Hand-over note: racing club visit

The club runs a youth and beginners' league and wants a small racing quadcopter of the 3-inch propeller class, flown by radio through video goggles. Its present craft scatter their electronics over the grass at every knock. We expect about 100 a year. It is a middle-priced product: cost matters, but standing up to knocks matters more.

What they need:
- **Size:** propellers turning, it fits within 220 x 180 mm. Ready to fly with its battery, it stands no more than 55 mm high.
- **Mass:** at most 135 g without battery.
- **Battery:** the club's own three-cell packs, 11.1 V, 450 to 650 mAh, 45 to 60 g, up to 58 x 30 x 18 mm, with XT30 plugs. They are changed between heats without tools.
- **Thrust:** at least four times the flying weight with the heaviest pack. A heat lasts two minutes.
- **Camera:** the club stocks 19 mm micro cameras with an M2 thread in each side. Pilots set the view anywhere from 15 to 45 degrees up, with nothing more than a hex key.
- **Knocks:** 30 N straight down on any one motor, 30 N up under the nose, and a hard 45 N thumb on the belly, all without damage. 
- **Start line:** it waits five minutes, powered but disarmed, at 35 °C in still air.
- **Setup:** a USB cable goes in without opening anything.
- **Safety:** the motors stop when the radio link is lost, and pulling the battery plug makes the craft dead.
- **Surroundings:** outdoors in dry weather, on grass and gravel, in full sun, and left in hot cars.

Volunteers do the repairs at a folding table, so a motor or a propeller must come off with ordinary small tools.

Processes, materials and suppliers are open.

**Design reasoning**

## What the knocks and the heat ask

At the brief's limits the craft flies at 135 + 60 = 195 g, or 1.9 N. Four times that is 7.7 N, so each rotor must lift 1.9 N. The structure is sized by the knocks: 30 N on one motor is about sixteen times that lift. Hot cars and sun rule out PLA, which softens near 60 °C.

## Where the four discs go

The propellers are 76 mm across. A square layout with a 145 mm diagonal puts the motors 103 mm apart and leaves 27 mm between the left and right discs. The camera housing is about 30 mm wide there at propeller height, so the blades would hit it.

I stretch the layout sideways: motors 118 mm apart across and 85 mm along. Fore and aft the tips clear each other by 9 mm. The camera box clears the discs by 4 mm and a centred battery by 6 mm. The swept outline is 118 + 76 = 194 mm by 85 + 76 = 161 mm, and nose and antenna stay inside it.

## A tub with a belly plate

Two flat plates on standoffs would be light and stiff, but their sides are open and they need a separate canopy. Moulding would suit the shape, but a tool spread over 100 craft a year costs too much. I choose a filament-printed ASA hull, open below and closed by a ribbed plate.

The deck, arms and motor pads share one top face at 23 mm. The frame prints with that face on the bed, so the pads come off flat and the layers run along the arms. The hull's windows stand on supports. Its walls are 1.5 mm and its deck 1.4 mm.

## Arms that survive a motor knock

Each arm is two splayed struts, 4 mm wide. A single boom would run into the thin side wall just where the motor leads must enter. The pair lands on either side of that port.

At the root the lever is 28 mm: 30 x 28 = 840 N mm. Struts 4.2 mm deep all along would see 840 / (2 x 4 x 4.2² / 6) = 36 MPa, against about 35 MPa for printed ASA. So they deepen to 9.8 mm at the root, and the same sum gives 6.6 MPa. Uneven sharing and corners raise that; I estimate peaks of 15 to 17 MPa, still to be tested.

Inside, a 1.6 mm ring bulkhead joins the front arms. A beam with two knees joins the rear ones and leaves the floor free for leads.

## Thrust, torque and current

The motor is a bought 1106 outrunner of 4,500 rpm/V, with no gearing. That constant gives 2.1 mN m per ampere. At 7.5 A, less 0.4 A lost, it makes 15 mN m, which is what a 3020 propeller takes at 36,000 rpm while lifting 2.3 N. Hover needs about 3 mN m against 8 mN m rated. Full throttle is for bursts.

Thrust pulls each shaft up against a clip and washer under the lower of its two flanged bearings. Four M2 x 6 screws pass a 0.3 mm washer and the 3.2 mm pad, and so enter the 3.3 mm motor foot by 2.5 mm, short of the windings.

Four motors draw 30 A, the peak rating of the XT30 plug. Each speed-controller channel is rated 12 A.

## Boards stacked under the deck

Four separate speed controllers on the arms would ride on 4 mm struts, in the crash zone. One four-channel board, 39 x 37 mm, goes in the hull instead and sets its inside width of 42 mm. The 30 mm flight controller sits above it in silicone grommets, away from the motors' vibration. Aluminium sleeves limit how far the grommets are squeezed.

Both boards hang from deck bosses on four M2 x 12 screws. The flight controller's USB socket, which the program does not draw, is to face a 22 x 12.5 mm side window.

The video transmitter has its own posts in the tail, over four vents in the plate. While disarmed it is held at 25 mW, which makes 0.5 W of heat. It goes to 200 mW only in the rotors' draught.

## A camera that tilts on two screws

A fixed wedge would need a new part for each angle. Instead the camera turns on its own side threads between two printed PETG mounts, clamped by M2 screws with spring washers. The lens window lets it move from 10 to 84 degrees. The deck is cut away below, because the camera's corners swing 12.5 mm from a pivot only 7 mm above the deck.

The box has two screws at the rear and two at the nose. With the rear pair alone, 30 N under the nose would pry about the rear edge: 30 x 37.6 / 5.5 = 205 N on the pair. The nose pair alone would see 30 x 37.6 / 26 = 43 N.

## Holding the pack

Two 10 mm hook-and-loop straps pass through deck slots on either side of a 3 mm foam pad. The deck is 71 mm long behind the camera box, so a 58 mm pack can slide 13 mm to balance the craft.

## Leads

Each motor's three leads are tied to a strut and enter between the struts. The battery leads leave through the tail. A cable tie round them, too big for the port, keeps a pull on the plug off the solder joints. The video antenna also leaves at the tail, below the propellers.

## Building and mending it

1. Inserts, pad and straps go into the frame.
2. The camera box is built up with its camera and screwed on.
3. The motors follow, then antenna, receiver and transmitter, then the board stack from below.
4. Power leads are soldered to the speed controller's open underside, and the plate closes the hull with four screws.
5. Propellers go on last, two screws each.

A new motor means its propeller, four motor screws, a cable tie, the belly plate and three solder joints. Changing a camera means taking off the box, and its nose screws are reached through the belly.

## Check against the brief

Three changes called for below are still missing from the model that follows, and it is not released until all are in.

- **Outline 220 x 180 mm:** met, 194 x 161 mm.
- **Height 55 mm:** met, about 47 mm with the tallest pack, as long as the joined plugs are tucked behind it, clear of the propellers, and not on top.
- **Mass 135 g:** to be tested. The budget is 105 g, but my count of the pieces comes nearer 119 g, and the motors' connectors, the fuse and the boards' coating must share the 16 g left, so the first craft gets weighed with them.
- **Thrust four times weight:** met in bursts, on the propeller's figures. 9.2 N over 1.76 N (119 + 60 g) is 5.2, and 4.8 at the mass limit.
- **Two-minute heat:** to be tested. Four fifths of a 450 mAh pack allows 10.8 A on average; hover takes 7 A.
- **Packs, plug, change without tools:** met. The largest pack, 58 x 30 mm, lies on 71 x 45 mm of deck, the straps close by hook and loop, and the XT30 plug pulls out by hand.
- **Camera 15 to 45 degrees:** met, 10 to 84, with a hex key on the two side screws, which are reached from outside.
- **30 N on a motor or the nose:** to be tested; the sum for the arms leaves a margin.
- **45 N on the belly:** to be tested. I estimate 0.9 mm of bend, and the ribs start 1.2 mm from the stack's screw heads and the battery leads. The stack's deck bosses are 6.5 mm long for this: at 7 mm the boards would hang lower, the gap would be 0.7 mm, and they might touch.
- **Five minutes on the start line:** to be tested.
- **USB without opening:** to be tested with a cable; the program has the window but not the socket.
- **Link loss:** the flight controller disarms; to be tested on each craft. Pulling the plug cuts all power: met, as every rail is fed through it.
- **Grass, gravel, sun and hot cars:** to be tested; ASA is chosen for the sun and the heat. The camera mounts are PETG, which softens near 80 °C; if they lose their clamp in a hot car, they must be ASA too.
- **Small tools:** met for propellers, missed for motors, which also need a soldering iron. Each motor's three leads need plug connectors that bear 7.5 A; their place and weight have to be worked out.
- **Cost:** not costed.

Some weak spots stay open. A hard crash along the hull, around 100 N on one motor, will probably break a strut; the club has yet to say whether the craft must survive that, which would take wider struts. The side windows let in dust and grass, so the boards need a protective coating, which isn't in the model yet. The hard camera mounts pass vibration to the picture; if it spoils the view in test flights, softer ones must replace them.

Two more could start a fire, and I do not accept them. The main battery rail has no fuse: its plus lead needs one beside the plug, tested to carry the 30 A bursts and to blow on a short. Its type, place and weight have to be worked out. Long full-throttle runs on the bench would overheat the motors and the battery plug, so after a burst the flight controller holds the current to the plug's steady 15 A, or less if the motors need it. Tests must set the burst's length.

design.py (build123d, millimetres) builds the pieces and their assembly, and ends with product, the parts list, where each made piece names the folder of its shop programs. Its other words: bodies: what moves as one, the first standing still; joins: how the copies of a body hold; joints: a tree, each at 0 in the pose drawn; holds_by: the pair that keeps a setting, or hand, or load; flexible: thin and springy; stops: copies that meet at the end of a range; cables: drawn only; order: each copy with the way it comes from, and how far; show: about six seconds of the product at work; in_place: wound, tied or threaded where it sits; yearly: how many are made in a year; spec: the ratings, loads, sizes and flows of such a product; drives: what moves each axis; tools: tool points with their payload; balances: it walks, flies, swims or balances. Part 1 of 2:

FILE: design.py
"""Printed 3-inch FPV racing quadcopter. The nose points to -y, the craft's left side to +x."""
import functools
import math

from build123d import *


# Layout
MOTOR_X, MOTOR_Y = 59, 42.5
DECK = 23
SIDES = (1, -1)
UP, DOWN = (0, 0, 1), (0, 0, -1)

# Frame
HULL_X, TAIL_Y, WALL, DECK_T, EDGE = 22.5, 38, 1.5, 1.4, 0.6
PAD_R, PAD_INBOARD, STRUT_W = 9, 7.8, 4
LEAD_SWEEP, REAR_SWEEP, TAIL_SWEEP = 20.5, 34, 20
NOSE_R, ROOT_R, TAIL_R = 10, 5, 8
ROOT_X, ROOT_DEPTH, TIP_DEPTH = 31, 9.8, 4.2
CHIN_Z, CHIN_SETBACK = 14, 3.6
CHIN_RIB_Y, CHIN_RIB_H = -61.5, 2.5
RIB_T, BULKHEAD_Y, BULKHEAD_WINDOW, BULKHEAD_R = 1.6, -38.5, (11.5, 35, 13), 5  # the window's z, width and height
BEAM_Y, BEAM_T, BEAM_H, KNEE_W, KNEE_H = 8.3, 2.2, 3, 6, 13
DOUBLER_YS, DOUBLER_T, DOUBLER_W, DOUBLER_L = (-32.5, -8.5), 1, 10, 10
SIDE_WINDOW = (-17, 13, 22, 12.5)  # y, z, length, height
ARM_PORTS = [(-46, 13, 13, 12.5), (23, 13.5, 14, 11.5)]
WINDOW_R = 3
SLOT_X, SLOT_YS, SLOT_L, SLOT_W = 15.9, (-20, 19), 20, 2.6
CAMERA_WELLS = [(-52.5, 19.6, 21), (-43.5, 14, 8)]  # y, width, length
DECK_HOLES = [(-17, 13, 24), (17.5, 15, 8)]  # y, width, length; they lighten the deck under the pad
LEAD_PORT, LEAD_RISE = (3, 10.6, 6, 6.4), 40  # x, z, width and height, and the leads' slope in it
SEAT_T, SEAT_D, SEAT_COVE, CLIP_RELIEF_D = 3.2, 14.6, 3, 4.5
BOSS_D, INSERT_D, INSERT_L, INSERT_HOLE = 6, 3, 4, 5.5  # M2 heat-set inserts
POST_D, PILOT_D, PILOT_L = 4.6, 1.7, 6  # for thread-forming screws
M2, M2_PITCH, M2_CLEAR, M2_HEAD, M2_SINK, M2_WASHER_D, M2_WASHER_T = 2, 0.4, 2.2, 3.8, 4.5, 5, 0.3

# Bottom plate
PLATE_T, PLATE_POCKET, PLATE_RIM, LIP_H, LIP_W, LIP_PLAY, LIP_FROM, LIP_TO = 2, 1, 3.2, 1, 1.2, 0.4, -35, 29
PLATE_RIB_W, PLATE_RIB_YS = 2, (-50, -27, -17, -7, 0, 11, 23)
VENT_XS, VENT_YS, VENT_L, VENT_W = (-9, 9), (17, 29), 13, 5  # under the video transmitter
PLATE_SCREWS = [(s * x, y) for x, y in ((19, -57.6), (19, 34.5)) for s in SIDES]
PLATE_CLEAR, HEAD_RECESS = 2.6, 0.2  # ISO 273 coarse, for the prints' shrinkage; a head that sits off centre in its countersink still lies flush

# Camera box: height over the deck, half width at the rear, cheek x, cheek y, nose y, nose radius
BOX_REAR_Y, BOX_WALL = -33, 1.5
BOX_ROWS = [(0, 18, 14.6, -60.6, -74.6, 5), (5, 18, 14.5, -60.6, -72.6, 6), (10, 18, 14.3, -60.4, -70, 7), (14, 17.9, 13.9, -59.7, -67.3, 8),
            (17, 17.4, 13.1, -58.4, -64.2, 9), (19.3, 16.2, 11.7, -56.6, -60.8, 10), (21.3, 14, 9.3, -53.8, -56.2, 11)]
CHEEK_R = 5
ROOF_H, ROOF_STEP, ROOF_STEP_YS = 21.1, 0.2, (-35, -38.5, -41, -43.5, -46.5, -50, -53)
BOX_SCREWS = [(s * 12.2, -38.5) for s in SIDES]
BOX_BORE_D, BOX_COLUMN_D, BOX_FLANGE = 5.2, 7.2, 2.4
NOSE_SCREWS, NOSE_GRIP = [(s * 12.2, -59) for s in SIDES], 3.2  # from inside the hull
TILT_Y, TILT_Z, TILT, TILT_MIN, TILT_MAX = -53, 30, 28, 10, 84
LENS_WINDOW_D, SILL_Y, SILL_H = 14.6, -64.6, 6
MOUNT_D, MOUNT_SHANK_D, MOUNT_FLAT, MOUNT_SEAT_X, MOUNT_HEAD, MOUNT_WEB = 9.5, 8, 3.5, 14, 1.2, 2
MOUNT_BOSS_D, MOUNT_BOSS_X, MOUNT_PLAY = 12.4, 12, 0.3
SPRING_WASHER_D, SPRING_WASHER_T = 4.4, 0.5  # DIN 127 for M2, drawn flat

# Camera: 19 mm micro standard, M2 side threads
CAMERA_W, CAMERA_NOSE, LENS_D, LENS_FRONT = 19, 3, 12.6, 11.5
CAMERA_SHOULDER, CAMERA_BACK = 3.5, 7

# Motor, catalogue size 1106: heights from the pad
BELL_D, BELL_BORE, RING_Z, RING_H, RING_EDGE = 14, 13, 3.7, 7.9, 0.1
BASE_D, BASE_H, BASE_RIM, FOOT_W, FOOT_R = 13.6, 3.3, 0.9, 4.4, 1.6
FOOT_PCD = 9  # four M2 on a 9 mm circle, the standard foot of 11 mm motors
BASE_VENT_D, BASE_VENT_R = 2.2, 5
TUBE_D, SHOULDER_D, LEAD_IN = 5, 6, 0.15
STATOR_D, STATOR_Z, STATOR_H, TEETH, COIL_HEAD = 11, 4.5, 6, 9, 0.8
MAGNETS, MAGNET_T, MAGNET_ARC, MAGNET_PLAY, COMB_H = 12, 0.8, 25, 0.2, 1.5  # arc and play in degrees
BEARING_D, BEARING_W, FLANGE_D, FLANGE_T, RACE_D, BALL_D, BALL_PCD = 4, 2, 5, 0.6, 2.3, 0.8, 2.75  # F681XZZ
LOWER_BEARING_Z, UPPER_BEARING_Z, BASE_RECESS_D, BEARING_PRESS = 0.6, 8.5, 5.4, 0.01
SHAFT_D, SHAFT_PLAY, SHAFT_END, SHAFT_TOP, WASHER_D, WASHER_T, END_PLAY = 1.5, 0.01, -1.1, 18, 2.6, 0.5, 0.12
CLIP_D, CLIP_T, CLIP_MOUTH, GROOVE_D, GROOVE_W = 3.2, 0.3, 1, 1.2, 0.34  # DIN 6799 size 1.2
CAP_TOP, CAP_RIM, CAP_HUB_D, CAP_WINDOW_D, SPOKE_W, SPOKE_GAP, CAP_WINDOW_R = 14, 0.3, 8.2, 12.8, 1.3, 1.4, 0.3
SPIGOT_H, SPIGOT_BORE, SPIGOT_PRESS, SHAFT_PRESS = 1, 12.2, 0.04, 0.02
SLEEVE_FROM, SLEEVE_BEND, SLEEVE_L, SLEEVE_DROOP, SLEEVE_W, SLEEVE_H, SLEEVE_Z = 5.8, 10.4, 7, 32, 4.4, 2, 1
LEAD_ANGLES = {-1: 180, 1: 210}  # front and rear, on the left side

# Propeller 3020, T-mount: two M2 holes 5 mm apart
PROP_D, HUB_D, HUB_FOOT_D, HUB_H, HUB_EDGE, PROP_BORE, PROP_SCREW_R = 76, 10.4, 8.4, 5, 0.3, 1.5, 2.5
BLADE_NOSE, BLADE_TAIL = 0.3, 0.2  # thickness at the leading and the trailing edge
# Blade: radius, leading edge across and up, trailing edge across and up, camber, thickness
BLADE_ROWS = [(2.4, 3.2, 4.5, -3.2, 0.5, 0.3, 1.5), (8, 4.3, 4.6, -4.5, 0.5, 0.45, 1.2), (14, 4.9, 4.5, -5.1, 0.8, 0.55, 1), (20, 5, 4.3, -5.1, 1.1, 0.55, 0.85),
              (26, 4.6, 4.1, -4.6, 1.5, 0.5, 0.7), (32, 3.8, 3.7, -3.8, 1.9, 0.4, 0.6), (PROP_D / 2, 2.5, 3.3, -2.5, 2.2, 0.25, 0.45)]
# Rotors 1 to 4: name, side, end, sense (1: anticlockwise from above), blade angle
ROTORS = [("rear right", -1, 1, 1, 1.5), ("front right", -1, -1, -1, -2), ("rear left", 1, 1, -1, -4), ("front left", 1, -1, 1, 0)]

# Board stack: M2 holes on the 20 x 20 standard
STACK_Y, STACK_PITCH, BOARD_R = -17, 20, 2
ESC_W, ESC_FRONT, ESC_REAR, ESC_T, ESC_Z = 39, -14.5, 22.5, 1.6, 6.5
PHASE_X, PHASE_PITCH, PHASE_HOLE = 18, 4.2, 0.9
BATTERY_PADS, BATTERY_HOLE = {1: (5.6, 19.2), -1: (0.4, 19.2)}, 1.6  # plus and minus
CAPACITOR_D, CAPACITOR_L, CAPACITOR_PITCH, CAPACITOR_AT, CAPACITOR_HOLE = 6.3, 11, 2.5, (-4.5, 18.8), 0.8
CAPACITOR_LEG, BED_GAP, BED_SIZE = 2, 0.5, (9, 5.6, 2)
SCREW_KEEP_OUT = 5.6  # no copper in any layer under a screw's washer or spacer
HARNESS_WAYS, SIGNAL_WAYS, VTX_WAYS = 7, 3, 4
FC_W, FC_T, FC_HOLE = 30, 1, 4
SPACER_D, SPACER_H, LIMITER_D, GROMMET_D, GROMMET_LIP = 5, 4, 3, 5.6, 1
FC_Z = ESC_Z + ESC_T + SPACER_H + GROMMET_LIP
STACK_TOP = FC_Z + FC_T + GROMMET_LIP
STACK_HOLES = [(s * STACK_PITCH / 2, t * STACK_PITCH / 2) for s in SIDES for t in SIDES]
SIDE_SOCKET_Y, SOCKET_INSET, MOUTH_INSET, SOCKET_H = 3.5, 3.3, 0.7, 1.45  # JST SH sockets: along the edge, middle and mouth in from it, height of the wires
VTX_Y, VTX_W, VTX_T, VTX_SOCKET_X, VTX_PAD_Y = 20, 27, 1, -11, -11.5  # the transmitter has the same 20 x 20 holes
RX_AT, RX_SIZE, TAPE_L, TAPE_W, TAPE_T = (0, 1.5), (17, 11), 12, 10, 1

# Deck fittings
GRIP_W, GRIP_FROM, GRIP_TO, GRIP_T, GRIP_R = 22, -32.5, 35.5, 3, 0.8
STRAP_W, STRAP_T, STRAP_CORNER, STRAP_YS = 10, 1.5, 3, (-16.5, 17.5)
STRAP_TOP, STRAP_R, STRAP_LAY, STRAP_LEANS = 44.2, 13.5, 1.6, {1: 7, -1: 1}
TIE_W, TIE_T, TIE_HEAD, TIE_XS = 2.5, 0.9, (4.4, 4, 3.4), {-1: 39.5, 1: 36}
TIE_PITCH, TIE_NOTCH = 1, (1.7, 0.45, 0.2)  # width, length and depth of the notches between its teeth
POWER_LEAD_D = 2.3  # 18 AWG in silicone
ANTENNA_ROOT, ANTENNA_YAW, ANTENNA_RISE, ANTENNA_D = (-4, TAIL_Y, 18.5), 27, 6.5, 3.2
PLUG_AT, PLUG_YAW, PLUG_RISE = (13.4, -4.6, 31), 32, 18
PLUG_W, PLUG_H, PLUG_L, PIN_PITCH, PIN_TAIL = 5.2, 10.2, 10, 5, 2.5  # XT30
# Plug sleeve: y, x and z from the plug's mouth, width, height, corner
SHRINK_ROWS = [(9, 0, 0, PLUG_W + 1, PLUG_H + 1, 0.9), (12, -0.5, -0.4, 7.5, 11, 2.5), (17, -2, -1.1, 10, 10.5, 4.5), (22, -3.2, -1.9, 9, 9.5, 4.2), (28, -3.8, -2.7, 8, 7, 3.3)]
SHRINK_WALL = 0.6

BELOW = (Align.CENTER, Align.CENTER, Align.MAX)
ABOVE = (Align.CENTER, Align.CENTER, Align.MIN)


def sin(a):
    return math.sin(math.radians(a))


def cos(a):
    return math.cos(math.radians(a))


def tan(a):
    return math.tan(math.radians(a))


def rounded(corners):
    """A face from corners (x, y, radius)."""
    with BuildSketch() as sketch:
        with BuildLine():
            Polyline([c[:2] for c in corners], close=True)
        make_face()
        for x, y, r in corners:
            if r:
                fillet(sketch.vertices().sort_by_distance((x, y, 0))[0], r)
    face = sketch.face()
    return face if face.normal_at().Z > 0 else -face


def both_sides(half):
    """The corners of one side, and back along the other."""
    return half + [(-x, y, r) for x, y, r in reversed(half) if x]


def turned(profile):
    """The section of a turned piece, from (radius, z) corners."""
    return Plane.XZ * rounded([(r, z, 0) for r, z in profile])


# ---------------------------------------------------------------- airframe

def strut_y(x, end, sweep, side, inset=0):
    """Where a strut's edge lies at x. It leaves the pad of that end along a tangent, ahead of the motor (side -1) or behind it (1)."""
    return end * MOTOR_Y + (x - MOTOR_X) * tan(sweep) + side * (PAD_R - inset) / cos(sweep)


def strut_depth(x):
    return ROOT_DEPTH + (TIP_DEPTH - ROOT_DEPTH) * (x - ROOT_X) / (MOTOR_X + PAD_R - ROOT_X)


ARM_SWEEPS = {-1: (LEAD_SWEEP, 0), 1: (REAR_SWEEP, TAIL_SWEEP)}


def arm_tip(end):
    """Where the outer edges of an arm's two struts would meet."""
    ahead, behind = ARM_SWEEPS[end]
    x = MOTOR_X + PAD_R * (1 / cos(ahead) + 1 / cos(behind)) / (tan(ahead) - tan(behind))
    return x, strut_y(x, end, ahead, -1), PAD_R


def frame_plan():
    tail_x = MOTOR_X - (strut_y(MOTOR_X, 1, TAIL_SWEEP, 1) - TAIL_Y) / tan(TAIL_SWEEP)
    return rounded(both_sides([(0, strut_y(0, -1, LEAD_SWEEP, -1), NOSE_R), arm_tip(-1), (HULL_X, PAD_R - MOTOR_Y, ROOT_R),
                               (HULL_X, strut_y(HULL_X, 1, REAR_SWEEP, -1), ROOT_R), arm_tip(1), (tail_x, TAIL_Y, TAIL_R)]))


def arm_opening(side, end):
    ahead, behind = ARM_SWEEPS[end]
    outer_x = MOTOR_X - PAD_INBOARD
    slant = 2 * (end > 0)
    corners = [(HULL_X, ahead, -1, 6 if end < 0 else 2.5), (outer_x + slant, ahead, -1, 3), (outer_x - slant, behind, 1, 3), (HULL_X, behind, 1, 5)]
    return rounded([(side * x, strut_y(x, end, sweep, edge, STRUT_W), r) for x, sweep, edge, r in corners])


def seat_relief(side, end):
    """The room under a pad, between its struts; it runs into them with a cove."""
    ahead, behind = ARM_SWEEPS[end]
    corners = [(MOTOR_X - 20, ahead, -1), (MOTOR_X, ahead, -1), (MOTOR_X, behind, 1), (MOTOR_X - 20, behind, 1)]
    with BuildPart() as relief:
        with BuildSketch(Plane.XY.offset(DECK - SEAT_T)):
            add(rounded([(side * x, strut_y(x, end, sweep, edge, STRUT_W + 0.1), 0) for x, sweep, edge in corners]))
        extrude(amount=-ROOT_DEPTH)
        fillet(relief.edges().group_by(Axis.Z)[-1] - relief.edges().filter_by(Axis.Y), SEAT_COVE)
    return relief.part


def hull_plan(inset=0, setback=0, r=1):
    x, nose = HULL_X - inset, lambda x: strut_y(x, -1, LEAD_SWEEP, -1, inset) + setback
    return rounded(both_sides([(0, nose(0), NOSE_R - inset), (x, nose(x), r), (x, TAIL_Y - inset, r)]))


def corner_block(x, y, end, d):
    """The plan of a boss that runs from a screw into the side wall and into the wall of that end."""
    x0, y0, x1, y1 = x - math.copysign(d / 2, x), y - end * d / 2, x + math.copysign(15, x), y + end * 15
    return rounded([(x0, y0, d / 2), (x1, y0, 0), (x1, y1, 0), (x0, y1, 0)])


def motor_place(side, end):
    """A motor's foot, with its leads along +x."""
    return Pos(side * MOTOR_X, end * MOTOR_Y, DECK) * Rot(0, 0, LEAD_ANGLES[end] if side > 0 else 180 - LEAD_ANGLES[end])


FOOT_HOLES = PolarLocations(FOOT_PCD / 2, 4, 45).locations
ANTENNA_PLACE = Pos(ANTENNA_ROOT) * Rot(0, 0, -ANTENNA_YAW) * Rot(ANTENNA_RISE - 90, 0, 0)


@functools.cache
def make_frame():
    ceiling, reach = DECK - DECK_T, MOTOR_X + PAD_R + 2
    with BuildPart() as room:
        loft([Pos(0, 0, z) * hull_plan(WALL, back) for z, back in ((PLATE_T, CHIN_SETBACK), (CHIN_Z, 0), (ceiling, 0))], ruled=True)
        # Corner blocks for the plate's screws stay, and taper into the side walls
        for x, y in PLATE_SCREWS:
            top = PLATE_T + INSERT_HOLE + 1
            loft([Pos(math.copysign(out, x), 0, z) * corner_block(x, y, math.copysign(1, y), BOSS_D) for z, out in ((0, 0), (top, 0), (top + BOSS_D, BOSS_D))], ruled=True, mode=Mode.SUBTRACT)
        # A rib in the chin takes the push of the front struts
        with Locations((0, CHIN_RIB_Y, PLATE_T)):
            Box(2 * HULL_X, 15, CHIN_RIB_H, align=(Align.CENTER, Align.MAX, Align.MIN), mode=Mode.SUBTRACT)
        # A ring bulkhead carries the front arms across the hull, and ties in the camera box's bosses
        with BuildSketch(Plane.XZ.offset(-BULKHEAD_Y)):
            Rectangle(2 * HULL_X, 2 * DECK)
            with Locations((0, BULKHEAD_WINDOW[0])):
                RectangleRounded(*BULKHEAD_WINDOW[1:], BULKHEAD_R, mode=Mode.SUBTRACT)
        extrude(amount=RIB_T / 2, both=True, mode=Mode.SUBTRACT)
        # A beam with two knees does so for the rear arms, and leaves the floor free for the leads
        with BuildSketch(Plane.XZ.offset(-BEAM_Y)):
            add(rounded(both_sides([(HULL_X, DECK, 0), (HULL_X, ceiling - BEAM_H - KNEE_H, 0), (HULL_X - WALL - KNEE_W, ceiling - BEAM_H, 3)])))
        extrude(amount=BEAM_T / 2, both=True, mode=Mode.SUBTRACT)
        # The deck is doubled round the ends of the front strap's slots
        with Locations([(s * (HULL_X - WALL - DOUBLER_W / 2 + 0.5), y, ceiling) for s in SIDES for y in DOUBLER_YS]):
            Box(DOUBLER_W + 1, DOUBLER_L, DOUBLER_T, align=BELOW, mode=Mode.SUBTRACT)
        # The seats of the nose screws run into the side walls
        for x, y in NOSE_SCREWS:
            with Locations(Pos(x + math.copysign(HULL_X / 2 - POST_D / 2, x), y, DECK)):
                Box(HULL_X, POST_D, NOSE_GRIP, align=BELOW, mode=Mode.SUBTRACT)
    with BuildPart() as frame:
        # Deck, struts and pads in plan
        with BuildSketch(Plane.XY.offset(PLATE_T)):
            add(frame_plan())
            add([arm_opening(s, e) for s in SIDES for e in SIDES], mode=Mode.SUBTRACT)
        extrude(amount=DECK - PLATE_T)
        chamfer(frame.edges().group_by(Axis.Z)[-1], EDGE)
        # The struts sweep out of the hull and thin toward the pads
        with BuildSketch(Plane.XZ):
            with BuildLine():
                ThreePointArc((HULL_X, 4.5), (HULL_X + 3, 10), (ROOT_X, DECK - ROOT_DEPTH))
                Polyline((ROOT_X, DECK - ROOT_DEPTH), (reach, DECK - strut_depth(reach)), (reach, 0), (HULL_X, 0), (HULL_X, 4.5))
            make_face()
            mirror(about=Plane.YZ)
        extrude(amount=100, both=True, mode=Mode.SUBTRACT)
        # Raked chin
        with BuildSketch(Plane.XY.offset(PLATE_T)):
            nose = lambda x: strut_y(x, -1, LEAD_SWEEP, -1) + CHIN_SETBACK
            add(rounded(both_sides([(0, nose(0), NOSE_R), (reach, nose(reach), 0), (reach, -100, 0)])))
        rake = Vector(0, -CHIN_SETBACK, CHIN_Z - PLATE_T)
        extrude(amount=1.5 * rake.length, dir=rake, mode=Mode.SUBTRACT)
        # The hull is open below
        add(room.part, mode=Mode.SUBTRACT)
        with BuildSketch(Plane.YZ):
            for y, z, length, height in [SIDE_WINDOW, *ARM_PORTS]:
                with Locations((y, z)):
                    RectangleRounded(length, height, WINDOW_R)
        extrude(amount=HULL_X + 1.2, both=True, mode=Mode.SUBTRACT)
        with BuildSketch(Plane.XZ.offset(-TAIL_Y)):
            with Locations(LEAD_PORT[:2]):
                RectangleRounded(*LEAD_PORT[2:], 2)
        extrude(amount=WALL + 1, mode=Mode.SUBTRACT)
        # Posts for the video transmitter
        with Locations([(x, y + VTX_Y, STACK_TOP) for x, y in STACK_HOLES]):
            Cylinder(POST_D / 2, ceiling - STACK_TOP, align=ABOVE)
            Cylinder(PILOT_D / 2, PILOT_L, align=ABOVE, mode=Mode.SUBTRACT)
        # Bosses for the stack, the camera box and the antenna
        stack = [(x, y + STACK_Y) for x, y in STACK_HOLES]
        for places, foot in ((stack, STACK_TOP), (BOX_SCREWS, DECK - INSERT_HOLE - 1)):
            with Locations([(x, y, foot) for x, y in places]):
                Cylinder(BOSS_D / 2, ceiling - foot, align=ABOVE)
        with Locations((ANTENNA_ROOT[0] - 1, TAIL_Y - WALL, ceiling)):
            Box(7, 2.5, 6.5, align=(Align.CENTER, Align.MAX, Align.MAX))
        with Locations([(x, y, PLATE_T) for x, y in PLATE_SCREWS] + [(x, y, STACK_TOP) for x, y in stack] + [(x, y, DECK - INSERT_HOLE) for x, y in BOX_SCREWS]):
            Cylinder(INSERT_D / 2, INSERT_HOLE, align=ABOVE, mode=Mode.SUBTRACT)
        with Locations(ANTENNA_PLACE):
            Cylinder(ANTENNA_D / 2 + 0.2, 14, mode=Mode.SUBTRACT)
        # Strap slots, camera well, lightening holes and the holes of the nose screws
        with BuildSketch(Plane.XY.offset(DECK)):
            with Locations([(s * SLOT_X, y) for s in SIDES for y in SLOT_YS]):
                SlotOverall(SLOT_L, SLOT_W, rotation=90)
            for y, width, length in CAMERA_WELLS + DECK_HOLES:
                with Locations((0, y)):
                    RectangleRounded(width, length, 2)
            with Locations(NOSE_SCREWS):
                Circle(M2_CLEAR / 2)
        extrude(amount=-NOSE_GRIP, mode=Mode.SUBTRACT)
        # Motor seats: the pads are thin between the struts
        add([seat_relief(s, e) for s in SIDES for e in SIDES], mode=Mode.SUBTRACT)
        for place in (motor_place(s, e) for s in SIDES for e in SIDES):
            with Locations(place * Pos(0, 0, -SEAT_T)):
                Cylinder(SEAT_D / 2, ROOT_DEPTH, align=BELOW, mode=Mode.SUBTRACT)
                Cylinder(CLIP_RELIEF_D / 2, SEAT_T, align=ABOVE, mode=Mode.SUBTRACT)
                with Locations(FOOT_HOLES):
                    Cylinder(M2_CLEAR / 2, SEAT_T, align=ABOVE, mode=Mode.SUBTRACT)
    return frame.part


def make_bottom_plate():
    with BuildPart() as plate:
        extrude(hull_plan(0, CHIN_SETBACK), PLATE_T)
        chamfer(plate.edges().group_by(Axis.Z)[0], EDGE)
        with BuildSketch(Plane.XY.offset(PLATE_T)):
            add(hull_plan(PLATE_RIM, CHIN_SETBACK))
            with Locations(PLATE_SCREWS):
                Circle(BOSS_D / 2 + 1, mode=Mode.SUBTRACT)
        extrude(amount=-PLATE_POCKET, mode=Mode.SUBTRACT)
        # Two lips centre it in the hull
        inside, floor = HULL_X - WALL - LIP_PLAY, PLATE_T - PLATE_POCKET
        with Locations([(s * (inside - LIP_W / 2), (LIP_FROM + LIP_TO) / 2, PLATE_T) for s in SIDES]):
            Box(LIP_W, LIP_TO - LIP_FROM, LIP_H, align=ABOVE)
        chamfer(plate.edges().group_by(Axis.Z)[-1], 0.3)
        # Cross ribs and a spine keep a thumb or a stone off the boards; low ribs bear on the bulkhead and carry the spine on to it and to the tail
        with BuildSketch(Plane.XY.offset(floor)):
            with Locations([(0, y) for y in PLATE_RIB_YS]):
                Rectangle(2 * inside - LIP_W, PLATE_RIB_W)
            with Locations((0, PLATE_RIB_YS[1])):
                Rectangle(PLATE_RIB_W, PLATE_RIB_YS[-1] - PLATE_RIB_YS[1], align=(Align.CENTER, Align.MIN))
        extrude(amount=PLATE_POCKET + LIP_H)
        with Locations((0, BULKHEAD_Y, floor)):
            Box(2 * inside, RIB_T, PLATE_POCKET, align=ABOVE)
            Box(PLATE_RIB_W, TAIL_Y - WALL - BULKHEAD_Y, PLATE_POCKET, align=(Align.CENTER, Align.MIN, Align.MIN))
        with BuildSketch():
            with Locations([(x, y) for x in VENT_XS for y in VENT_YS]):
                SlotOverall(VENT_L, VENT_W)
        extrude(amount=floor, mode=Mode.SUBTRACT)
        with Locations([Pos(x, y) * Rot(180, 0, 0) for x, y in PLATE_SCREWS]):
            CounterSinkHole(PLATE_CLEAR / 2, M2_SINK / 2 + HEAD_RECESS, counter_sink_angle=90)
    return plate.part


def box_section(height, rear_x, cheek_x, cheek_y, nose_y, nose_r, wall=0):
    """A level section of the camera box, which runs on 2 mm past its rear face."""
    corners = [(0, nose_y + 1.3 * wall, nose_r - wall), (cheek_x - wall, cheek_y + 0.6 * wall, CHEEK_R - wall), (rear_x - wall + 0.2, BOX_REAR_Y + 2, 0)]
    return Pos(0, 0, DECK + height) * rounded(both_sides(corners))


def tilt_place(angle=TILT):
    return Pos(0, TILT_Y, TILT_Z) * Rot(-angle, 0, 0)


# The window's ends lie where the lens meets them at the two ends of its travel
LENS_PLAY = math.degrees(math.asin(LENS_WINDOW_D / 2 / math.hypot(LENS_FRONT, LENS_D / 2)) - math.atan(LENS_D / 2 / LENS_FRONT))


@functools.cache
def make_camera_box():
    low, high = TILT_MIN + LENS_PLAY, TILT_MAX - LENS_PLAY
    roof = DECK + ROOF_H
    with BuildPart() as room:
        loft([box_section(h - 0.1 if h == 0 else h - (h > 15) * (h - 15) / 5, *rest, wall=BOX_WALL) for h, *rest in BOX_ROWS])
        split(bisect_by=Plane.XZ.offset(-BOX_REAR_Y + BOX_WALL), keep=Keep.TOP)
        split(bisect_by=Plane((0, BOX_REAR_Y, roof - BOX_WALL), z_dir=(0, -0.07, 1)), keep=Keep.BOTTOM)
        # Screw columns, the sill that stops the lens and the pads behind the mounts stay
        extrude([Pos(0, 0, DECK - 1) * corner_block(x, y, 1, BOX_COLUMN_D) for x, y in BOX_SCREWS], ROOF_H + 1, mode=Mode.SUBTRACT)
        extrude([Pos(0, 0, DECK - 1) * corner_block(x, y, -1, POST_D) for x, y in NOSE_SCREWS], PILOT_L + 2, mode=Mode.SUBTRACT)
        with Locations((0, SILL_Y, DECK - 1)):
            Box(10, 10, SILL_H + 1, align=(Align.CENTER, Align.MAX, Align.MIN), mode=Mode.SUBTRACT)
        for s in SIDES:
            with BuildSketch(Plane.YZ.offset(s * MOUNT_BOSS_X)):
                with Locations((TILT_Y, TILT_Z - 5)):
                    SlotCenterToCenter(10, MOUNT_BOSS_D, rotation=90)
            extrude(amount=s * 5, mode=Mode.SUBTRACT)
    with BuildPart() as box:
        loft([box_section(*row) for row in BOX_ROWS])
        split(bisect_by=Plane.XZ.offset(-BOX_REAR_Y), keep=Keep.TOP)
        # The roof falls toward the nose in shallow steps
        with BuildSketch(Plane.YZ):
            steps = [p for k, y in enumerate(ROOF_STEP_YS) for p in ((y, roof - k * ROOF_STEP, 0), (y, roof - (k + 1) * ROOF_STEP, 0))]
            add(rounded([(BOX_REAR_Y + 5, roof, 0), *steps, (-80, steps[-1][1], 0), (-80, roof + 5, 0), (BOX_REAR_Y + 5, roof + 5, 0)]))
        extrude(amount=HULL_X, both=True, mode=Mode.SUBTRACT)
        add(room.part, mode=Mode.SUBTRACT)
        # Oval lens window
        for angle in (low, high):
            with Locations(tilt_place(angle) * Rot(90, 0, 0)):
                Cylinder(LENS_WINDOW_D / 2, 25, align=ABOVE, mode=Mode.SUBTRACT)
        with BuildSketch(Plane.YZ):
            add(rounded([(TILT_Y, TILT_Z, 0), *[(TILT_Y - 25 * cos(a), TILT_Z + 25 * sin(a), 0) for a in (low, high)]]))
        extrude(amount=LENS_WINDOW_D / 2 + 0.02, both=True, mode=Mode.SUBTRACT)
        # Keyed seats for the mounts
        with BuildSketch(Plane.YZ.shift_origin((0, TILT_Y, TILT_Z))):
            add(mount_shank())
        extrude(amount=HULL_X, both=True, mode=Mode.SUBTRACT)
        with Locations([Pos(s * (MOUNT_SEAT_X - MOUNT_PLAY), TILT_Y, TILT_Z) * Rot(0, s * 90, 0) for s in SIDES]):
            Cylinder(MOUNT_D / 2 + 0.4, 5, align=ABOVE, mode=Mode.SUBTRACT)
        with Locations([(x, y, roof) for x, y in BOX_SCREWS]):
            CounterBoreHole(M2_CLEAR / 2, BOX_BORE_D / 2, ROOF_H - BOX_FLANGE)
        with Locations([(x, y, DECK) for x, y in NOSE_SCREWS]):
            Cylinder(PILOT_D / 2, PILOT_L, align=ABOVE, mode=Mode.SUBTRACT)
    return box.part


def mount_shank(play=0):
    with BuildSketch() as shank:
        Circle((MOUNT_SHANK_D - play) / 2)
        split(bisect_by=Plane.XZ.offset(play / 2 - MOUNT_FLAT), keep=Keep.TOP)
    return shank.face()


def make_camera_mount():
    """z = 0 bears on the camera's side."""
    seat = MOUNT_SEAT_X - CAMERA_W / 2
    top, pocket = seat + MOUNT_HEAD, SPRING_WASHER_D / 2 + 0.15
    with BuildPart() as mount:
        extrude(mount_shank(MOUNT_PLAY), seat)
        chamfer(mount.edges().group_by(Axis.Z)[0], 0.3)
        with Locations((0, 0, seat)):
            Cylinder(MOUNT_D / 2, MOUNT_HEAD, align=ABOVE)
        chamfer(mount.edges().group_by(Axis.Z)[-1], 0.3)
        revolve(turned([(0, 0), (M2_CLEAR / 2, 0), (M2_CLEAR / 2, MOUNT_WEB), (pocket, MOUNT_WEB), (pocket, top - 1), (3.2, top), (0, top)]), mode=Mode.SUBTRACT)
    return mount.part


def make_grip_pad():
    with BuildPart() as pad:
        with BuildSketch():
            RectangleRounded(GRIP_W, GRIP_TO - GRIP_FROM, GRIP_R)
        extrude(amount=GRIP_T)
    return pad.part


def strap_path():
    """Corners (x, z, radius) of the tape's middle: over the top, down through the deck, and over the top again, hooks on loops."""
    under, tight, outer_top = DECK - DECK_T - DOUBLER_T - STRAP_T / 2 - 0.5, 1.5 * STRAP_T, STRAP_TOP + STRAP_LAY
    leg = lambda side, layer, z, r: (side * (SLOT_X + (z - under) * tan(STRAP_LEANS[side]) + layer * STRAP_LAY / cos(STRAP_LEANS[side])), z, r)
    return [leg(1, -1, DECK + 4, 0), leg(1, -1, STRAP_TOP, STRAP_R), leg(-1, 0, STRAP_TOP, STRAP_R), leg(-1, 0, under, tight), leg(1, 0, under, tight),
            leg(1, 0, outer_top, STRAP_R + STRAP_LAY), leg(-1, 1, outer_top, STRAP_R + STRAP_LAY), leg(-1, 1, DECK + 4, 0)]


def make_battery_strap():
    path = strap_path()
    with BuildPart() as strap:
        with BuildLine(Plane.XZ) as middle:
            FilletPolyline([p[:2] for p in path], radius=[p[2] for p in path[1:-1]])
        with BuildSketch(Plane(middle.wire() @ 0, x_dir=(0, 1, 0), z_dir=middle.wire() % 0)):
            Rectangle(STRAP_W, STRAP_T)
        sweep(path=middle.wire())
        fillet(strap.edges().filter_by(lambda edge: abs(edge.length - STRAP_T) < 0.01 and min((edge.center() - middle.wire() @ end).length for end in (0, 1)) < STRAP_W / 2 + 0.1), STRAP_CORNER)
    return strap.part


# ---------------------------------------------------------------- motor

TUBE_TOP = UPPER_BEARING_Z + BEARING_W - FLANGE_T
RECESS_H = LOWER_BEARING_Z + FLANGE_T
RING_TOP = RING_Z + RING_H
BEARING_TOP = UPPER_BEARING_Z + BEARING_W
MAGNET_TOP = RING_TOP - SPIGOT_H
CLIP_Z = LOWER_BEARING_Z - WASHER_T - END_PLAY - CLIP_T


def base_profile():
    bore = (BEARING_D - BEARING_PRESS) / 2
    return [(BASE_RECESS_D / 2, 0), (BASE_D / 2, 0), (BASE_D / 2, BASE_H - 0.2), (BASE_D / 2 - 0.2, BASE_H), (SHOULDER_D / 2, BASE_H), (SHOULDER_D / 2, STATOR_Z),
            (TUBE_D / 2, STATOR_Z), (TUBE_D / 2, TUBE_TOP - LEAD_IN), (TUBE_D / 2 - LEAD_IN, TUBE_TOP), (bore + LEAD_IN, TUBE_TOP), (bore, TUBE_TOP - 2 * LEAD_IN),
            (bore, RECESS_H + 2 * LEAD_IN), (bore + LEAD_IN, RECESS_H), (BASE_RECESS_D / 2, RECESS_H)]


def foot_relief():
    """The room between two feet, open toward +x."""
    root = FOOT_W / 2 / sin(45)
    return rounded([(root, 0, FOOT_R), (root + BASE_D / 2, -BASE_D / 2, 0), (root + BASE_D / 2, BASE_D / 2, 0)])


def make_motor_base():
    with BuildPart() as base:
        revolve(turned(base_profile()))
        with BuildSketch():
            with PolarLocations(0, 4):
                add(foot_relief())
        extrude(amount=BASE_H - BASE_RIM, mode=Mode.SUBTRACT)
        with PolarLocations(BASE_VENT_R, 4):
            Hole(BASE_VENT_D / 2)
        with Locations(FOOT_HOLES):
            Hole(M2 / 2)
    return base.part


def cap_profile():
    """The hub's nose stands on the upper bearing's inner ring, and so sets the bell's height over the windings."""
    bore, spigot, nose = (SHAFT_D - SHAFT_PLAY - SHAFT_PRESS) / 2, (BELL_BORE + SPIGOT_PRESS) / 2, RACE_D / 2
    low, rim = MAGNET_TOP - COMB_H, RING_TOP + CAP_RIM
    return [(bore, BEARING_TOP + 2 * LEAD_IN), (bore + LEAD_IN, BEARING_TOP), (nose, BEARING_TOP), (nose, RING_TOP), (SPIGOT_BORE / 2, RING_TOP), (SPIGOT_BORE / 2, low),
            (spigot - LEAD_IN, low), (spigot, low + 2 * LEAD_IN), (spigot, RING_TOP), (BELL_D / 2, RING_TOP), (BELL_D / 2, rim), (CAP_WINDOW_D / 2 + 0.1, rim),
            (CAP_HUB_D / 2 - 0.1, CAP_TOP), (bore, CAP_TOP)]


def cap_windows():
    """Four long windows, and a short one in each of the four double spokes."""
    with BuildSketch() as windows:
        Circle(CAP_WINDOW_D / 2)
        Circle(CAP_HUB_D / 2, mode=Mode.SUBTRACT)
        with PolarLocations((SPOKE_GAP + SPOKE_W) / 2, 4):
            Rectangle(SPOKE_W, BELL_D, mode=Mode.SUBTRACT)
        fillet(windows.vertices(), CAP_WINDOW_R)
    return windows.sketch


def arc_block(inside, outside, low, high, arc):
    with BuildPart() as block:
        revolve(turned([(inside, low), (outside, low), (outside, high), (inside, high)]), revolution_arc=arc)
    return block.part


def make_bell_cap():
    with BuildPart() as cap:
        revolve(turned(cap_profile()))
        extrude(Pos(0, 0, RING_TOP - 0.2) * cap_windows(), CAP_TOP, dir=(0, 0, 1), mode=Mode.SUBTRACT)
        # A comb of twelve teeth spaces the magnets
        with PolarLocations(0, MAGNETS, -MAGNET_PLAY):
            add(arc_block(STATOR_D / 2, BELL_D / 2, STATOR_Z, MAGNET_TOP, MAGNET_ARC + 2 * MAGNET_PLAY), mode=Mode.SUBTRACT)
        with Locations([(0, s * PROP_SCREW_R, CAP_TOP) for s in SIDES]):
            Hole(M2 / 2)
    return cap.part


def make_rotor_ring():
    with BuildPart() as ring:
        with BuildSketch(Plane.XY.offset(RING_Z)):
            Circle(BELL_D / 2)
            Circle(BELL_BORE / 2, mode=Mode.SUBTRACT)
        extrude(amount=RING_H)
        chamfer(ring.edges().filter_by(GeomType.CIRCLE), RING_EDGE)
    return ring.part


def make_motor_shaft():
    r, groove = (SHAFT_D - SHAFT_PLAY) / 2, GROOVE_D / 2
    with BuildPart() as shaft:
        revolve(turned([(0, SHAFT_END), (r - LEAD_IN, SHAFT_END), (r, SHAFT_END + LEAD_IN), (r, CLIP_Z), (groove, CLIP_Z), (groove, CLIP_Z + GROOVE_W), (r, CLIP_Z + GROOVE_W),
                        (r, SHAFT_TOP - LEAD_IN), (r - LEAD_IN, SHAFT_TOP), (0, SHAFT_TOP)]))
    return shaft.part


def make_stator_core():
    with BuildPart() as core:
        with BuildSketch(Plane.XY.offset(STATOR_Z)):
            Circle(STATOR_D / 2)
            Circle(STATOR_D / 2 - 0.5, mode=Mode.SUBTRACT)
            with PolarLocations(STATOR_D / 2, TEETH, 180 / TEETH):
                Rectangle(2, 0.9, mode=Mode.SUBTRACT)
            with PolarLocations(4.1, TEETH):
                Rectangle(2.2, 1.1)
            Circle(3.2)
            Circle(TUBE_D / 2 + 0.02, mode=Mode.SUBTRACT)
        extrude(amount=STATOR_H)
    return core.part


def make_stator_winding():
    """Nine coils, their links, and the three tails that run down through the base."""
    middle, foot = STATOR_Z + STATOR_H / 2, STATOR_Z - COIL_HEAD
    with BuildPart() as coil:
        for r, width, head in ((3.3, 2.2, COIL_HEAD - 0.2), (4.7, 3.1, COIL_HEAD)):
            with BuildSketch(Plane.YZ.offset(r)):
                with Locations((0, middle)):
                    RectangleRounded(width, STATOR_H + 2 * head, 0.8)
        loft()
        with Locations((4, 0, middle)):
            Box(3, 1.16, STATOR_H, mode=Mode.SUBTRACT)
    with BuildPart() as winding:
        with PolarLocations(0, TEETH):
            add(coil.part)
        with BuildSketch(Plane.XY.offset(foot - 0.1)):
            Circle(4.6)
            Circle(4, mode=Mode.SUBTRACT)
        extrude(amount=0.5)
        with Locations((4.5, 0, SLEEVE_Z - 0.3)):
            Box(0.6, 1.3, foot - SLEEVE_Z + 0.5, align=ABOVE)
            Box(SLEEVE_FROM - 4.5, 1.3, 0.6, align=(Align.MIN, Align.CENTER, Align.MIN))
    return winding.part


def make_magnet():
    """North and south poles face inward in turn; both kinds are drawn as one piece"""
    r = BELL_BORE / 2 - 0.02
    return arc_block(r - MAGNET_T, r, STATOR_Z + 0.1, MAGNET_TOP, MAGNET_ARC)


def make_bearing_outer():
    """Outer ring with its shields and the track of the balls; the flange is at z = 0."""
    shield, lip = RACE_D / 2 + 0.05, 1.7
    with BuildPart() as ring:
        revolve(turned([(shield, 0.1), (lip, 0.1), (lip, 0), (FLANGE_D / 2, 0), (FLANGE_D / 2, FLANGE_T), (BEARING_D / 2, FLANGE_T), (BEARING_D / 2, BEARING_W),
                        (lip, BEARING_W), (lip, BEARING_W - 0.1), (shield, BEARING_W - 0.1)]))
        with Locations((0, 0, BEARING_W / 2)):
            Torus(BALL_PCD / 2, BALL_D / 2)
    return ring.part


def make_bearing_inner():
    with BuildPart() as ring:
        add(make_tube(RACE_D, SHAFT_D, BEARING_W))
        with Locations((0, 0, BEARING_W / 2)):
            Torus(BALL_PCD / 2, BALL_D / 2 + 0.02, mode=Mode.SUBTRACT)
    return ring.part


def make_tube(outside, bore, height):
    with BuildPart() as tube:
        Cylinder(outside / 2, height, align=ABOVE)
        Hole(bore / 2)
    return tube.part


def make_shaft_clip():
    jaw = [(0, CLIP_MOUTH / 2), (0.6, CLIP_MOUTH / 2), (CLIP_D / 2, CLIP_MOUTH)]
    with BuildPart() as clip:
        with BuildSketch():
            Circle(CLIP_D / 2)
            Circle(GROOVE_D / 2, mode=Mode.SUBTRACT)
            Polygon(*[(x, -y) for x, y in jaw], *reversed(jaw), align=None, mode=Mode.SUBTRACT)
        extrude(amount=CLIP_T)
    return clip.part


SLEEVE_MOUTH = Pos(SLEEVE_BEND, 0, SLEEVE_Z) * Rot(0, SLEEVE_DROOP, 0) * Pos(SLEEVE_L, 0, 0)


def make_lead_sleeve():
    """It lies on the pad, then droops into the arm's opening."""
    with BuildPart() as sleeve:
        for start, wall, mode in ((SLEEVE_FROM, 0, Mode.ADD), (SLEEVE_FROM + 1, 0.8, Mode.SUBTRACT)):
            with BuildLine() as middle:
                FilletPolyline((start, 0, SLEEVE_Z), (SLEEVE_BEND, 0, SLEEVE_Z), SLEEVE_MOUTH.position, radius=4)
            with BuildSketch(Plane.YZ.offset(start)):
                with Locations((0, SLEEVE_Z)):
                    SlotOverall(SLEEVE_W - wall, SLEEVE_H - wall)
            sweep(path=middle.wire(), mode=mode)
    return sleeve.part


# ---------------------------------------------------------------- propellers

def camber_line(row, sense, share):
    """A point of a blade section's middle line, from the leading edge (0) to the trailing edge (1). The blade lies along +y."""
    r, lead_x, lead_z, trail_x, trail_z, camber, _ = row
    return Vector(-sense * (lead_x + (trail_x - lead_x) * share), r, lead_z + (trail_z - lead_z) * share + 4 * camber * share * (1 - share))


def blade_section(row, sense):
    """An aerofoil: round in front, thickest at three tenths of the chord, thin behind."""
    shares = [0, 0.1, 0.3, 0.55, 0.8, 1]
    depths = [BLADE_NOSE, *(BLADE_TAIL + (row[6] - BLADE_TAIL) * f for f in (0.75, 1, 0.82, 0.42)), BLADE_TAIL]
    back, face = ([camber_line(row, sense, t) + Vector(0, 0, s * depth / 2) for t, depth in zip(shares, depths)] for s in SIDES)
    nose = Edge.make_three_point_arc(back[0], camber_line(row, sense, -BLADE_NOSE / 4 / (row[1] - row[3])), face[0])
    return Face(Wire([Edge.make_spline(back, parameters=shares), Edge.make_line(back[-1], face[-1]), Edge.make_spline(face, parameters=shares), nose]))


@functools.cache
def make_propeller(sense):
    with BuildPart() as blade:
        loft([blade_section(row, sense) for row in BLADE_ROWS])
    with BuildPart() as propeller:
        # The hub widens from the motor to its flat top
        revolve(Plane.XZ * rounded([(0, 0, 0), (HUB_FOOT_D / 2, 0, 0), (HUB_D / 2, HUB_H, HUB_EDGE), (0, HUB_H, 0)]))
        with PolarLocations(0, 2):
            add(blade.part)
        Hole(PROP_BORE / 2)
        with Locations([(0, s * PROP_SCREW_R) for s in SIDES]):
            Hole(M2_CLEAR / 2)
    return propeller.part


def make_propeller_ccw():
    return make_propeller(1)


def make_propeller_cw():
    return make_propeller(-1)


# ---------------------------------------------------------------- electrics

PHASE_YS = [(k - 2.5) * PHASE_PITCH for k in range(6)]
CAPACITOR_PADS = [(CAPACITOR_AT[0], CAPACITOR_AT[1] + s * CAPACITOR_PITCH / 2) for s in SIDES]


def make_speed_controller():
    with BuildPart() as board:
        with BuildSketch():
            with Locations((0, (ESC_FRONT + ESC_REAR) / 2)):
                RectangleRounded(ESC_W, ESC_REAR - ESC_FRONT, BOARD_R)
        extrude(amount=ESC_T)
        for places, d in ((STACK_HOLES, M2_CLEAR), ([(s * PHASE_X, y) for s in SIDES for y in PHASE_YS], PHASE_HOLE),
                          (list(BATTERY_PADS.values()), BATTERY_HOLE), (CAPACITOR_PADS, CAPACITOR_HOLE)):
            with Locations(places):
                Hole(d / 2)
    return board.part


def make_flight_controller():
    with BuildPart() as board:
        with BuildSketch():
            RectangleRounded(FC_W, FC_W, BOARD_R)
        extrude(amount=FC_T)
        with Locations(STACK_HOLES):
            Hole(FC_HOLE / 2)
    return board.part


def make_grommet():
    """As fitted: the sleeve inside it lets the screw squeeze it by a seventh, and no more."""
    r, top = GROMMET_D / 2, FC_T + GROMMET_LIP
    with BuildPart() as grommet:
        revolve(turned([(LIMITER_D / 2, -GROMMET_LIP), (r, -GROMMET_LIP), (r, 0), (FC_HOLE / 2, 0), (FC_HOLE / 2, FC_T), (r, FC_T), (r, top), (LIMITER_D / 2, top)]))
    return grommet.part


def make_signal_plug(ways):
    """JST SH, 1 mm pitch: the nose points along +y into its socket, the head lies on the board at z = 0."""
    with BuildPart() as plug:
        Box(ways + 1, 2, 2.8, align=(Align.CENTER, Align.MAX, Align.MIN))
        with Locations((0, 0, SOCKET_H)):
            Box(ways + 0.5, 1.4, 1.3, align=(Align.CENTER, Align.MIN, Align.CENTER))
        chamfer(plug.edges().group_by(Axis.Y)[-1], 0.2)
        with Locations(Pos(0, -2, SOCKET_H) * Rot(90, 0, 0)):
            with GridLocations(1, 1, ways, 1):
                Hole(0.4, 1.5)
    return plug.part


CAN_PLACE = Pos(-CAPACITOR_LEG - CAPACITOR_L / 2, 0, BED_GAP + CAPACITOR_D / 2) * Rot(0, 90, 0)


def make_capacitor():
    """The can lies along -x on the board, whose top is z = 0; its legs bend down into their holes."""
    height = CAN_PLACE.position.Z
    with BuildPart() as capacitor:
        with Locations(CAN_PLACE):
            Cylinder(CAPACITOR_D / 2, CAPACITOR_L)
        fillet(capacitor.edges().filter_by(GeomType.CIRCLE), 0.5)
        for y in (s * CAPACITOR_PITCH / 2 for s in SIDES):
            with BuildLine() as leg:
                FilletPolyline((0, y, -ESC_T - 0.3), (0, y, height), (-CAPACITOR_LEG - 1, y, height), radius=1)
            with BuildSketch(Plane((0, y, -ESC_T - 0.3))):
                Circle(0.3)
            sweep(path=leg.wire())
    return capacitor.part


def make_capacitor_bed():
    """A bead of adhesive stakes the can to the board, so that its legs carry no load."""
    with BuildPart() as bed:
        with BuildSketch():
            with Locations((CAN_PLACE.position.X, 0)):
                RectangleRounded(*BED_SIZE[:2], 1.5)
        extrude(amount=BED_SIZE[2])
        with Locations(CAN_PLACE):
            Cylinder(CAPACITOR_D / 2, CAPACITOR_L, mode=Mode.SUBTRACT)
    return bed.part


def make_receiver():
    """A small board with its shield can, an antenna socket on one short edge and solder pads on the other."""
    length, width = RX_SIZE
    with BuildPart() as module:
        with BuildSketch():
            RectangleRounded(length, width, 1)
        extrude(amount=1)
        with Locations((0, 0, 1)):
            Box(length - 7, width - 2, 2, align=ABOVE)
        with Locations((length / 2 - 1.7, 0, 1)):
            Cylinder(1, 1.6, align=ABOVE)
        with Locations([(1.5 - length / 2, k * 2, 1) for k in (-1, 0, 1)]):
            Box(2, 1.2, 0.4, align=ABOVE)
    return module.part


def make_video_transmitter():
    """The board is its own heat spreader. Shield can, antenna socket and solder pads face down, from z = 0."""
    with BuildPart() as module:
        with BuildSketch():
            RectangleRounded(VTX_W, VTX_W, BOARD_R)
        extrude(amount=VTX_T)
        with Locations(STACK_HOLES):
            Hole(M2_CLEAR / 2)
        Box(14, 14, 2, align=BELOW)
        with Locations((VTX_SOCKET_X, 0)):
            Cylinder(1, 1.6, align=BELOW)
        with Locations((0, VTX_PAD_Y)):
            with GridLocations(2, 1, VTX_WAYS, 1):
                Box(1.2, 2, 0.4, align=BELOW)
    return module.part


def make_module_tape():
    with BuildPart() as tape:
        Box(TAPE_L, TAPE_W, TAPE_T, align=ABOVE)
    return tape.part


def make_video_antenna():
    """Sleeved dipole along +z; the sleeve is pinched flat at the tip."""
    r = ANTENNA_D / 2
    with BuildPart() as antenna:
        revolve(turned([(0, -5.5), (r, -5.5), (r, 8.5), (2.7, 10.3), (2.7, 17.5), (2.2, 19), (2.1, 22), (1.7, 23), (0, 23)]))
        for z, across, high in ((23, 1.69, 1.69), (26, 1.1, 2.2), (30.5, 0.35, 2.9)):
            with BuildSketch(Plane.XY.offset(z)):
                Ellipse(across, high + 0.001)
        loft()
    return antenna.part


PIN_PLACES = [Pos(0, PLUG_L, s * PIN_PITCH / 2) * Rot(90, 0, 0) for s in SIDES]


def make_battery_plug():
    """XT30 male housing; the mouth is at y = 0 and faces -y."""
    with BuildPart() as plug:
        with BuildSketch(Plane.XZ):
            RectangleRounded(PLUG_W, PLUG_H, 0.5)
        extrude(amount=-PLUG_L)
        # The mouth is keyed: its corners at the minus pin are cut off
        with BuildSketch(Plane.XZ) as mouth:
            Rectangle(PLUG_W - 1.2, PLUG_H - 1.2)
            chamfer(mouth.vertices().group_by(Axis.Y)[0], 1.1)
        extrude(amount=-6, mode=Mode.SUBTRACT)
        with Locations(PIN_PLACES):
            Cylinder(1, 4, align=ABOVE, mode=Mode.SUBTRACT)
    return plug.part


def make_plug_pin():
    with BuildPart() as pin:
        with Locations((0, 0, -PIN_TAIL)):
            Cylinder(1, PIN_TAIL + PLUG_L - 0.8, align=ABOVE)
        fillet(pin.edges().group_by(Axis.Z)[-1], 0.6)
    return pin.part

def make_plug_sleeve():
    """Heat-shrink over the plug's tail and its two solder joints."""
    with BuildPart() as sleeve:
        with BuildSketch(Plane.XZ.offset(-3)):
            RectangleRounded(*SHRINK_ROWS[0][3:])
        extrude(amount=3 - SHRINK_ROWS[0][0])
        for wall, mode in ((0, Mode.ADD), (SHRINK_WALL, Mode.SUBTRACT)):
            for y, x, z, width, height, corner in SHRINK_ROWS:
                with BuildSketch(Plane.XZ.offset(-y)):
                    with Locations((x, z)):
                        RectangleRounded(width - 2 * wall, height - 2 * wall, corner - wall)
            loft(mode=mode)
        with BuildSketch(Plane.XZ):
            RectangleRounded(PLUG_W, PLUG_H, 0.5)
        extrude(amount=-PLUG_L, mode=Mode.SUBTRACT)
    return sleeve.part


def make_camera_case():
    """The pivot is the x axis; the camera looks along -y."""
    with BuildPart() as case:
        for y, width, corner in ((-CAMERA_NOSE, 11.5, 2), (CAMERA_SHOULDER, CAMERA_W - 0.6, 3), (CAMERA_BACK, CAMERA_W - 0.6, 3)):
            with BuildSketch(Plane.XZ.offset(-y)):
                RectangleRounded(width, width, corner)
        loft(ruled=True)
        Cylinder(2.7, CAMERA_W, rotation=(0, 90, 0))
        with Locations([Pos(s * CAMERA_W / 2, 0, 0) * Rot(0, s * 90, 0) for s in SIDES]):
            Hole(M2 / 2, 4)
    return case.part


def make_camera_lens():
    """Along +z from the pivot: knurled lock ring, barrel and dished front."""
    r, front = LENS_D / 2, LENS_FRONT
    with BuildPart() as lens:
        revolve(turned([(0, CAMERA_NOSE), (5.4, CAMERA_NOSE), (5.4, 5.4), (4, 5.4), (4, 6.4), (r, 8.6), (r, front), (r - 0.9, front), (r - 0.9, front - 0.5),
                        (3.2, front - 0.7), (2.4, front - 1.2), (0, front - 1.2)]))
        with Locations((0, 0, CAMERA_NOSE)):
            with PolarLocations(5.5, 30):
                Box(0.5, 0.5, 2.4, rotation=(0, 0, 45), align=ABOVE, mode=Mode.SUBTRACT)
    return lens.part


def make_lens_glass():
    with BuildPart() as glass:
        with BuildSketch(Plane.XZ):
            with BuildLine():
                RadiusArc((2, 0), (0, 0.7), -3.2)
                Polyline((0, 0.7), (0, 0), (2, 0))
            make_face()
        revolve()
    return glass.part


def make_camera_board():
    with BuildPart() as board:
        with BuildSketch(Plane.XZ.offset(-CAMERA_BACK)):
            RectangleRounded(CAMERA_W - 1, CAMERA_W - 1, 3)
        extrude(amount=-1)
        with Locations((0, CAMERA_BACK + 1, -4)):
            Box(6, 2.9, 4.3, align=(Align.CENTER, Align.MIN, Align.CENTER))
    return board.part


def tie_place(side, end):
    """Square to the rear strut of an arm, on the middle of its top."""
    x, sweep = TIE_XS[end], ARM_SWEEPS[end][1]
    return Pos(side * x, strut_y(x, end, sweep, 1, STRUT_W / 2), DECK) * Rot(0, 0, side * sweep)


def make_cable_tie(end):
    """Drawn tight round a strut and the three leads on its -y side, with the head below."""
    half, deep = STRUT_W / 2, strut_depth(TIE_XS[end] - 2) + 0.05
    loop = [(half, 0, 0.8), (-half, 0, 1.5), (-half - 2.8, -3.5, 3), (-half - 2.8, -deep, 2), (half, -deep, 0.2)]
    with BuildPart() as tie:
        with BuildSketch(Plane.YZ):
            add(offset(rounded(loop), TIE_T))
            add(rounded(loop), mode=Mode.SUBTRACT)
        extrude(amount=TIE_W / 2, both=True)
        outside = (Plane.YZ * offset(rounded(loop), TIE_T)).wire()
        teeth = round(outside.length / TIE_PITCH)
        with Locations([Plane(outside @ (k / teeth), x_dir=(1, 0, 0), z_dir=outside % (k / teeth)) for k in range(teeth) if (outside @ (k / teeth)).Z > -deep]):
            Box(TIE_NOTCH[0], 2 * TIE_NOTCH[2], TIE_NOTCH[1], mode=Mode.SUBTRACT)
        with Locations((0, 0.3, -deep - 0.3)):
            Box(*TIE_HEAD, align=BELOW)
    return tie.part


def make_lead_tie():
    """Drawn tight round the two battery leads; it is too big for their port, and takes a pull on the plug off the solder joints."""
    with BuildPart() as tie:
        with BuildSketch(Plane.XZ):
            SlotCenterToCenter(POWER_LEAD_D, POWER_LEAD_D + 2 * TIE_T)
            SlotCenterToCenter(POWER_LEAD_D, POWER_LEAD_D, mode=Mode.SUBTRACT)
        extrude(amount=TIE_W / 2, both=True)
        with Locations((0, 0, POWER_LEAD_D / 2 + 0.3)):
            Box(*TIE_HEAD, rotation=(0, 0, 90), align=ABOVE)
    return tie.part


# ---------------------------------------------------------------- fasteners

def make_screw(length, head="cap"):
    """M2: ISO 4762 cap, ISO 10642 countersunk or button head."""
    r = M2 / 2
    top, key, outline = {"cap": (2, 1.5, [(r, 0, 0), (M2_HEAD / 2, 0, 0), (M2_HEAD / 2, 1.8, 0), (M2_HEAD / 2 - 0.15, 2, 0), (0, 2, 0)]),
                         "sunk": (0, 1.3, [(r, -1.24, 0), (M2_SINK / 2 - 0.01, 0, 0), (0, 0, 0)]),
                         "button": (1.3, 1.3, [(r, 0, 0), (1.8, 0, 0), (1.8, 0.8, 1.2), (0.9, 1.3, 0), (0, 1.3, 0)])}[head]
    with BuildPart() as screw:
        revolve(Plane.XZ * rounded([(0, -length, 0), (r - 0.24, -length, 0), (r, 0.24 - length, 0), *outline]))
        with BuildSketch(Plane.XY.offset(top)):
            RegularPolygon(key / 2, 6, major_radius=False)
        extrude(amount=-0.9, mode=Mode.SUBTRACT)
    return screw.part


def make_tapping_screw(length):
    """Thread-forming, 2 mm, pan head with a cross recess."""
    r, top = M2 / 2, 1.65
    with BuildPart() as screw:
        revolve(turned([(0, -length), (0.2, -length), (r, 1.6 - length), (r, 0), (M2_HEAD / 2, 0), (M2_HEAD / 2, 0.95), (1.3, top), (0, top)]))
        with Locations((0, 0, top)):
            with PolarLocations(0, 2, angular_range=180):
                Box(2, 0.5, 0.9, align=BELOW, mode=Mode.SUBTRACT)
    return screw.part


def make_insert():
    with BuildPart() as insert:
        Cylinder(INSERT_D / 2, INSERT_L, align=BELOW)
        Hole(M2 / 2)
    return insert.part


# ---------------------------------------------------------------- places

FLIP = Rot(180, 0, 0)
FEET = [motor_place(side, end) for _, side, end, _, _ in ROTORS]
BELLS = [Pos(side * MOTOR_X, end * MOTOR_Y, DECK) * Rot(0, 0, angle) for _, side, end, _, angle in ROTORS]
BEARING_SEATS = [Pos(0, 0, LOWER_BEARING_Z), Pos(0, 0, UPPER_BEARING_Z + BEARING_W) * FLIP]
STACK = [Pos(x, y + STACK_Y) for x, y in STACK_HOLES]
MOUNTS = [Pos(s * CAMERA_W / 2, TILT_Y, TILT_Z) * Rot(0, 0, s * 90) * Rot(90, 0, 0) for s in SIDES]
PLUG_PLACE = Pos(PLUG_AT) * Rot(0, 0, PLUG_YAW) * Rot(PLUG_RISE, 0, 0)
FC_MOUTH, FC_TOP = Pos(0, MOUTH_INSET - FC_W / 2, 0), Pos(0, STACK_Y, FC_Z + FC_T)
HARNESS_PLUGS = [Pos(0, STACK_Y + ESC_FRONT + MOUTH_INSET, ESC_Z + ESC_T), FC_TOP * FC_MOUTH]
SIGNAL_PLUGS = [FC_TOP * Pos(0, y, 0) * Rot(0, 0, -90) * FC_MOUTH for y in (-SIDE_SOCKET_Y, SIDE_SOCKET_Y)]  # camera, receiver
VTX_PLUG = FC_TOP * Rot(0, 0, 180) * FC_MOUTH
VTX_PLACE = Pos(0, VTX_Y, STACK_TOP - VTX_T)
CAPACITOR_PLACE = Pos(0, STACK_Y, ESC_Z + ESC_T) * Pos(*CAPACITOR_AT)
RX_PLACE = Pos(*RX_AT, DECK - DECK_T) * FLIP
LEAD_TIE_PLACE = Pos(LEAD_PORT[0], TAIL_Y - WALL / 2, LEAD_PORT[1]) * Rot(LEAD_RISE, 0, 0) * Pos(0, -4.2, 0)

if __name__ == "__main__":
    base, core, winding, sleeve = make_motor_base(), make_stator_core(), make_stator_winding(), make_lead_sleeve()
    cap, ring, shaft, magnet, clip = make_bell_cap(), make_rotor_ring(), make_motor_shaft(), make_magnet(), make_shaft_clip()
    outer, inner, washer = make_bearing_outer(), make_bearing_inner(), make_tube(WASHER_D, SHAFT_D + 0.1, WASHER_T)
    screw_6, screw_12, sunk, button = make_screw(6), make_screw(12), make_screw(6, "sunk"), make_screw(7, "button")
    insert, spacer, grommet, pin = make_insert(), make_tube(SPACER_D, M2_CLEAR, SPACER_H), make_grommet(), make_plug_pin()
    harness_plug, signal_plug, spring_washer = make_signal_plug(HARNESS_WAYS), make_signal_plug(SIGNAL_WAYS), make_tube(SPRING_WASHER_D, M2 + 0.1, SPRING_WASHER_T)
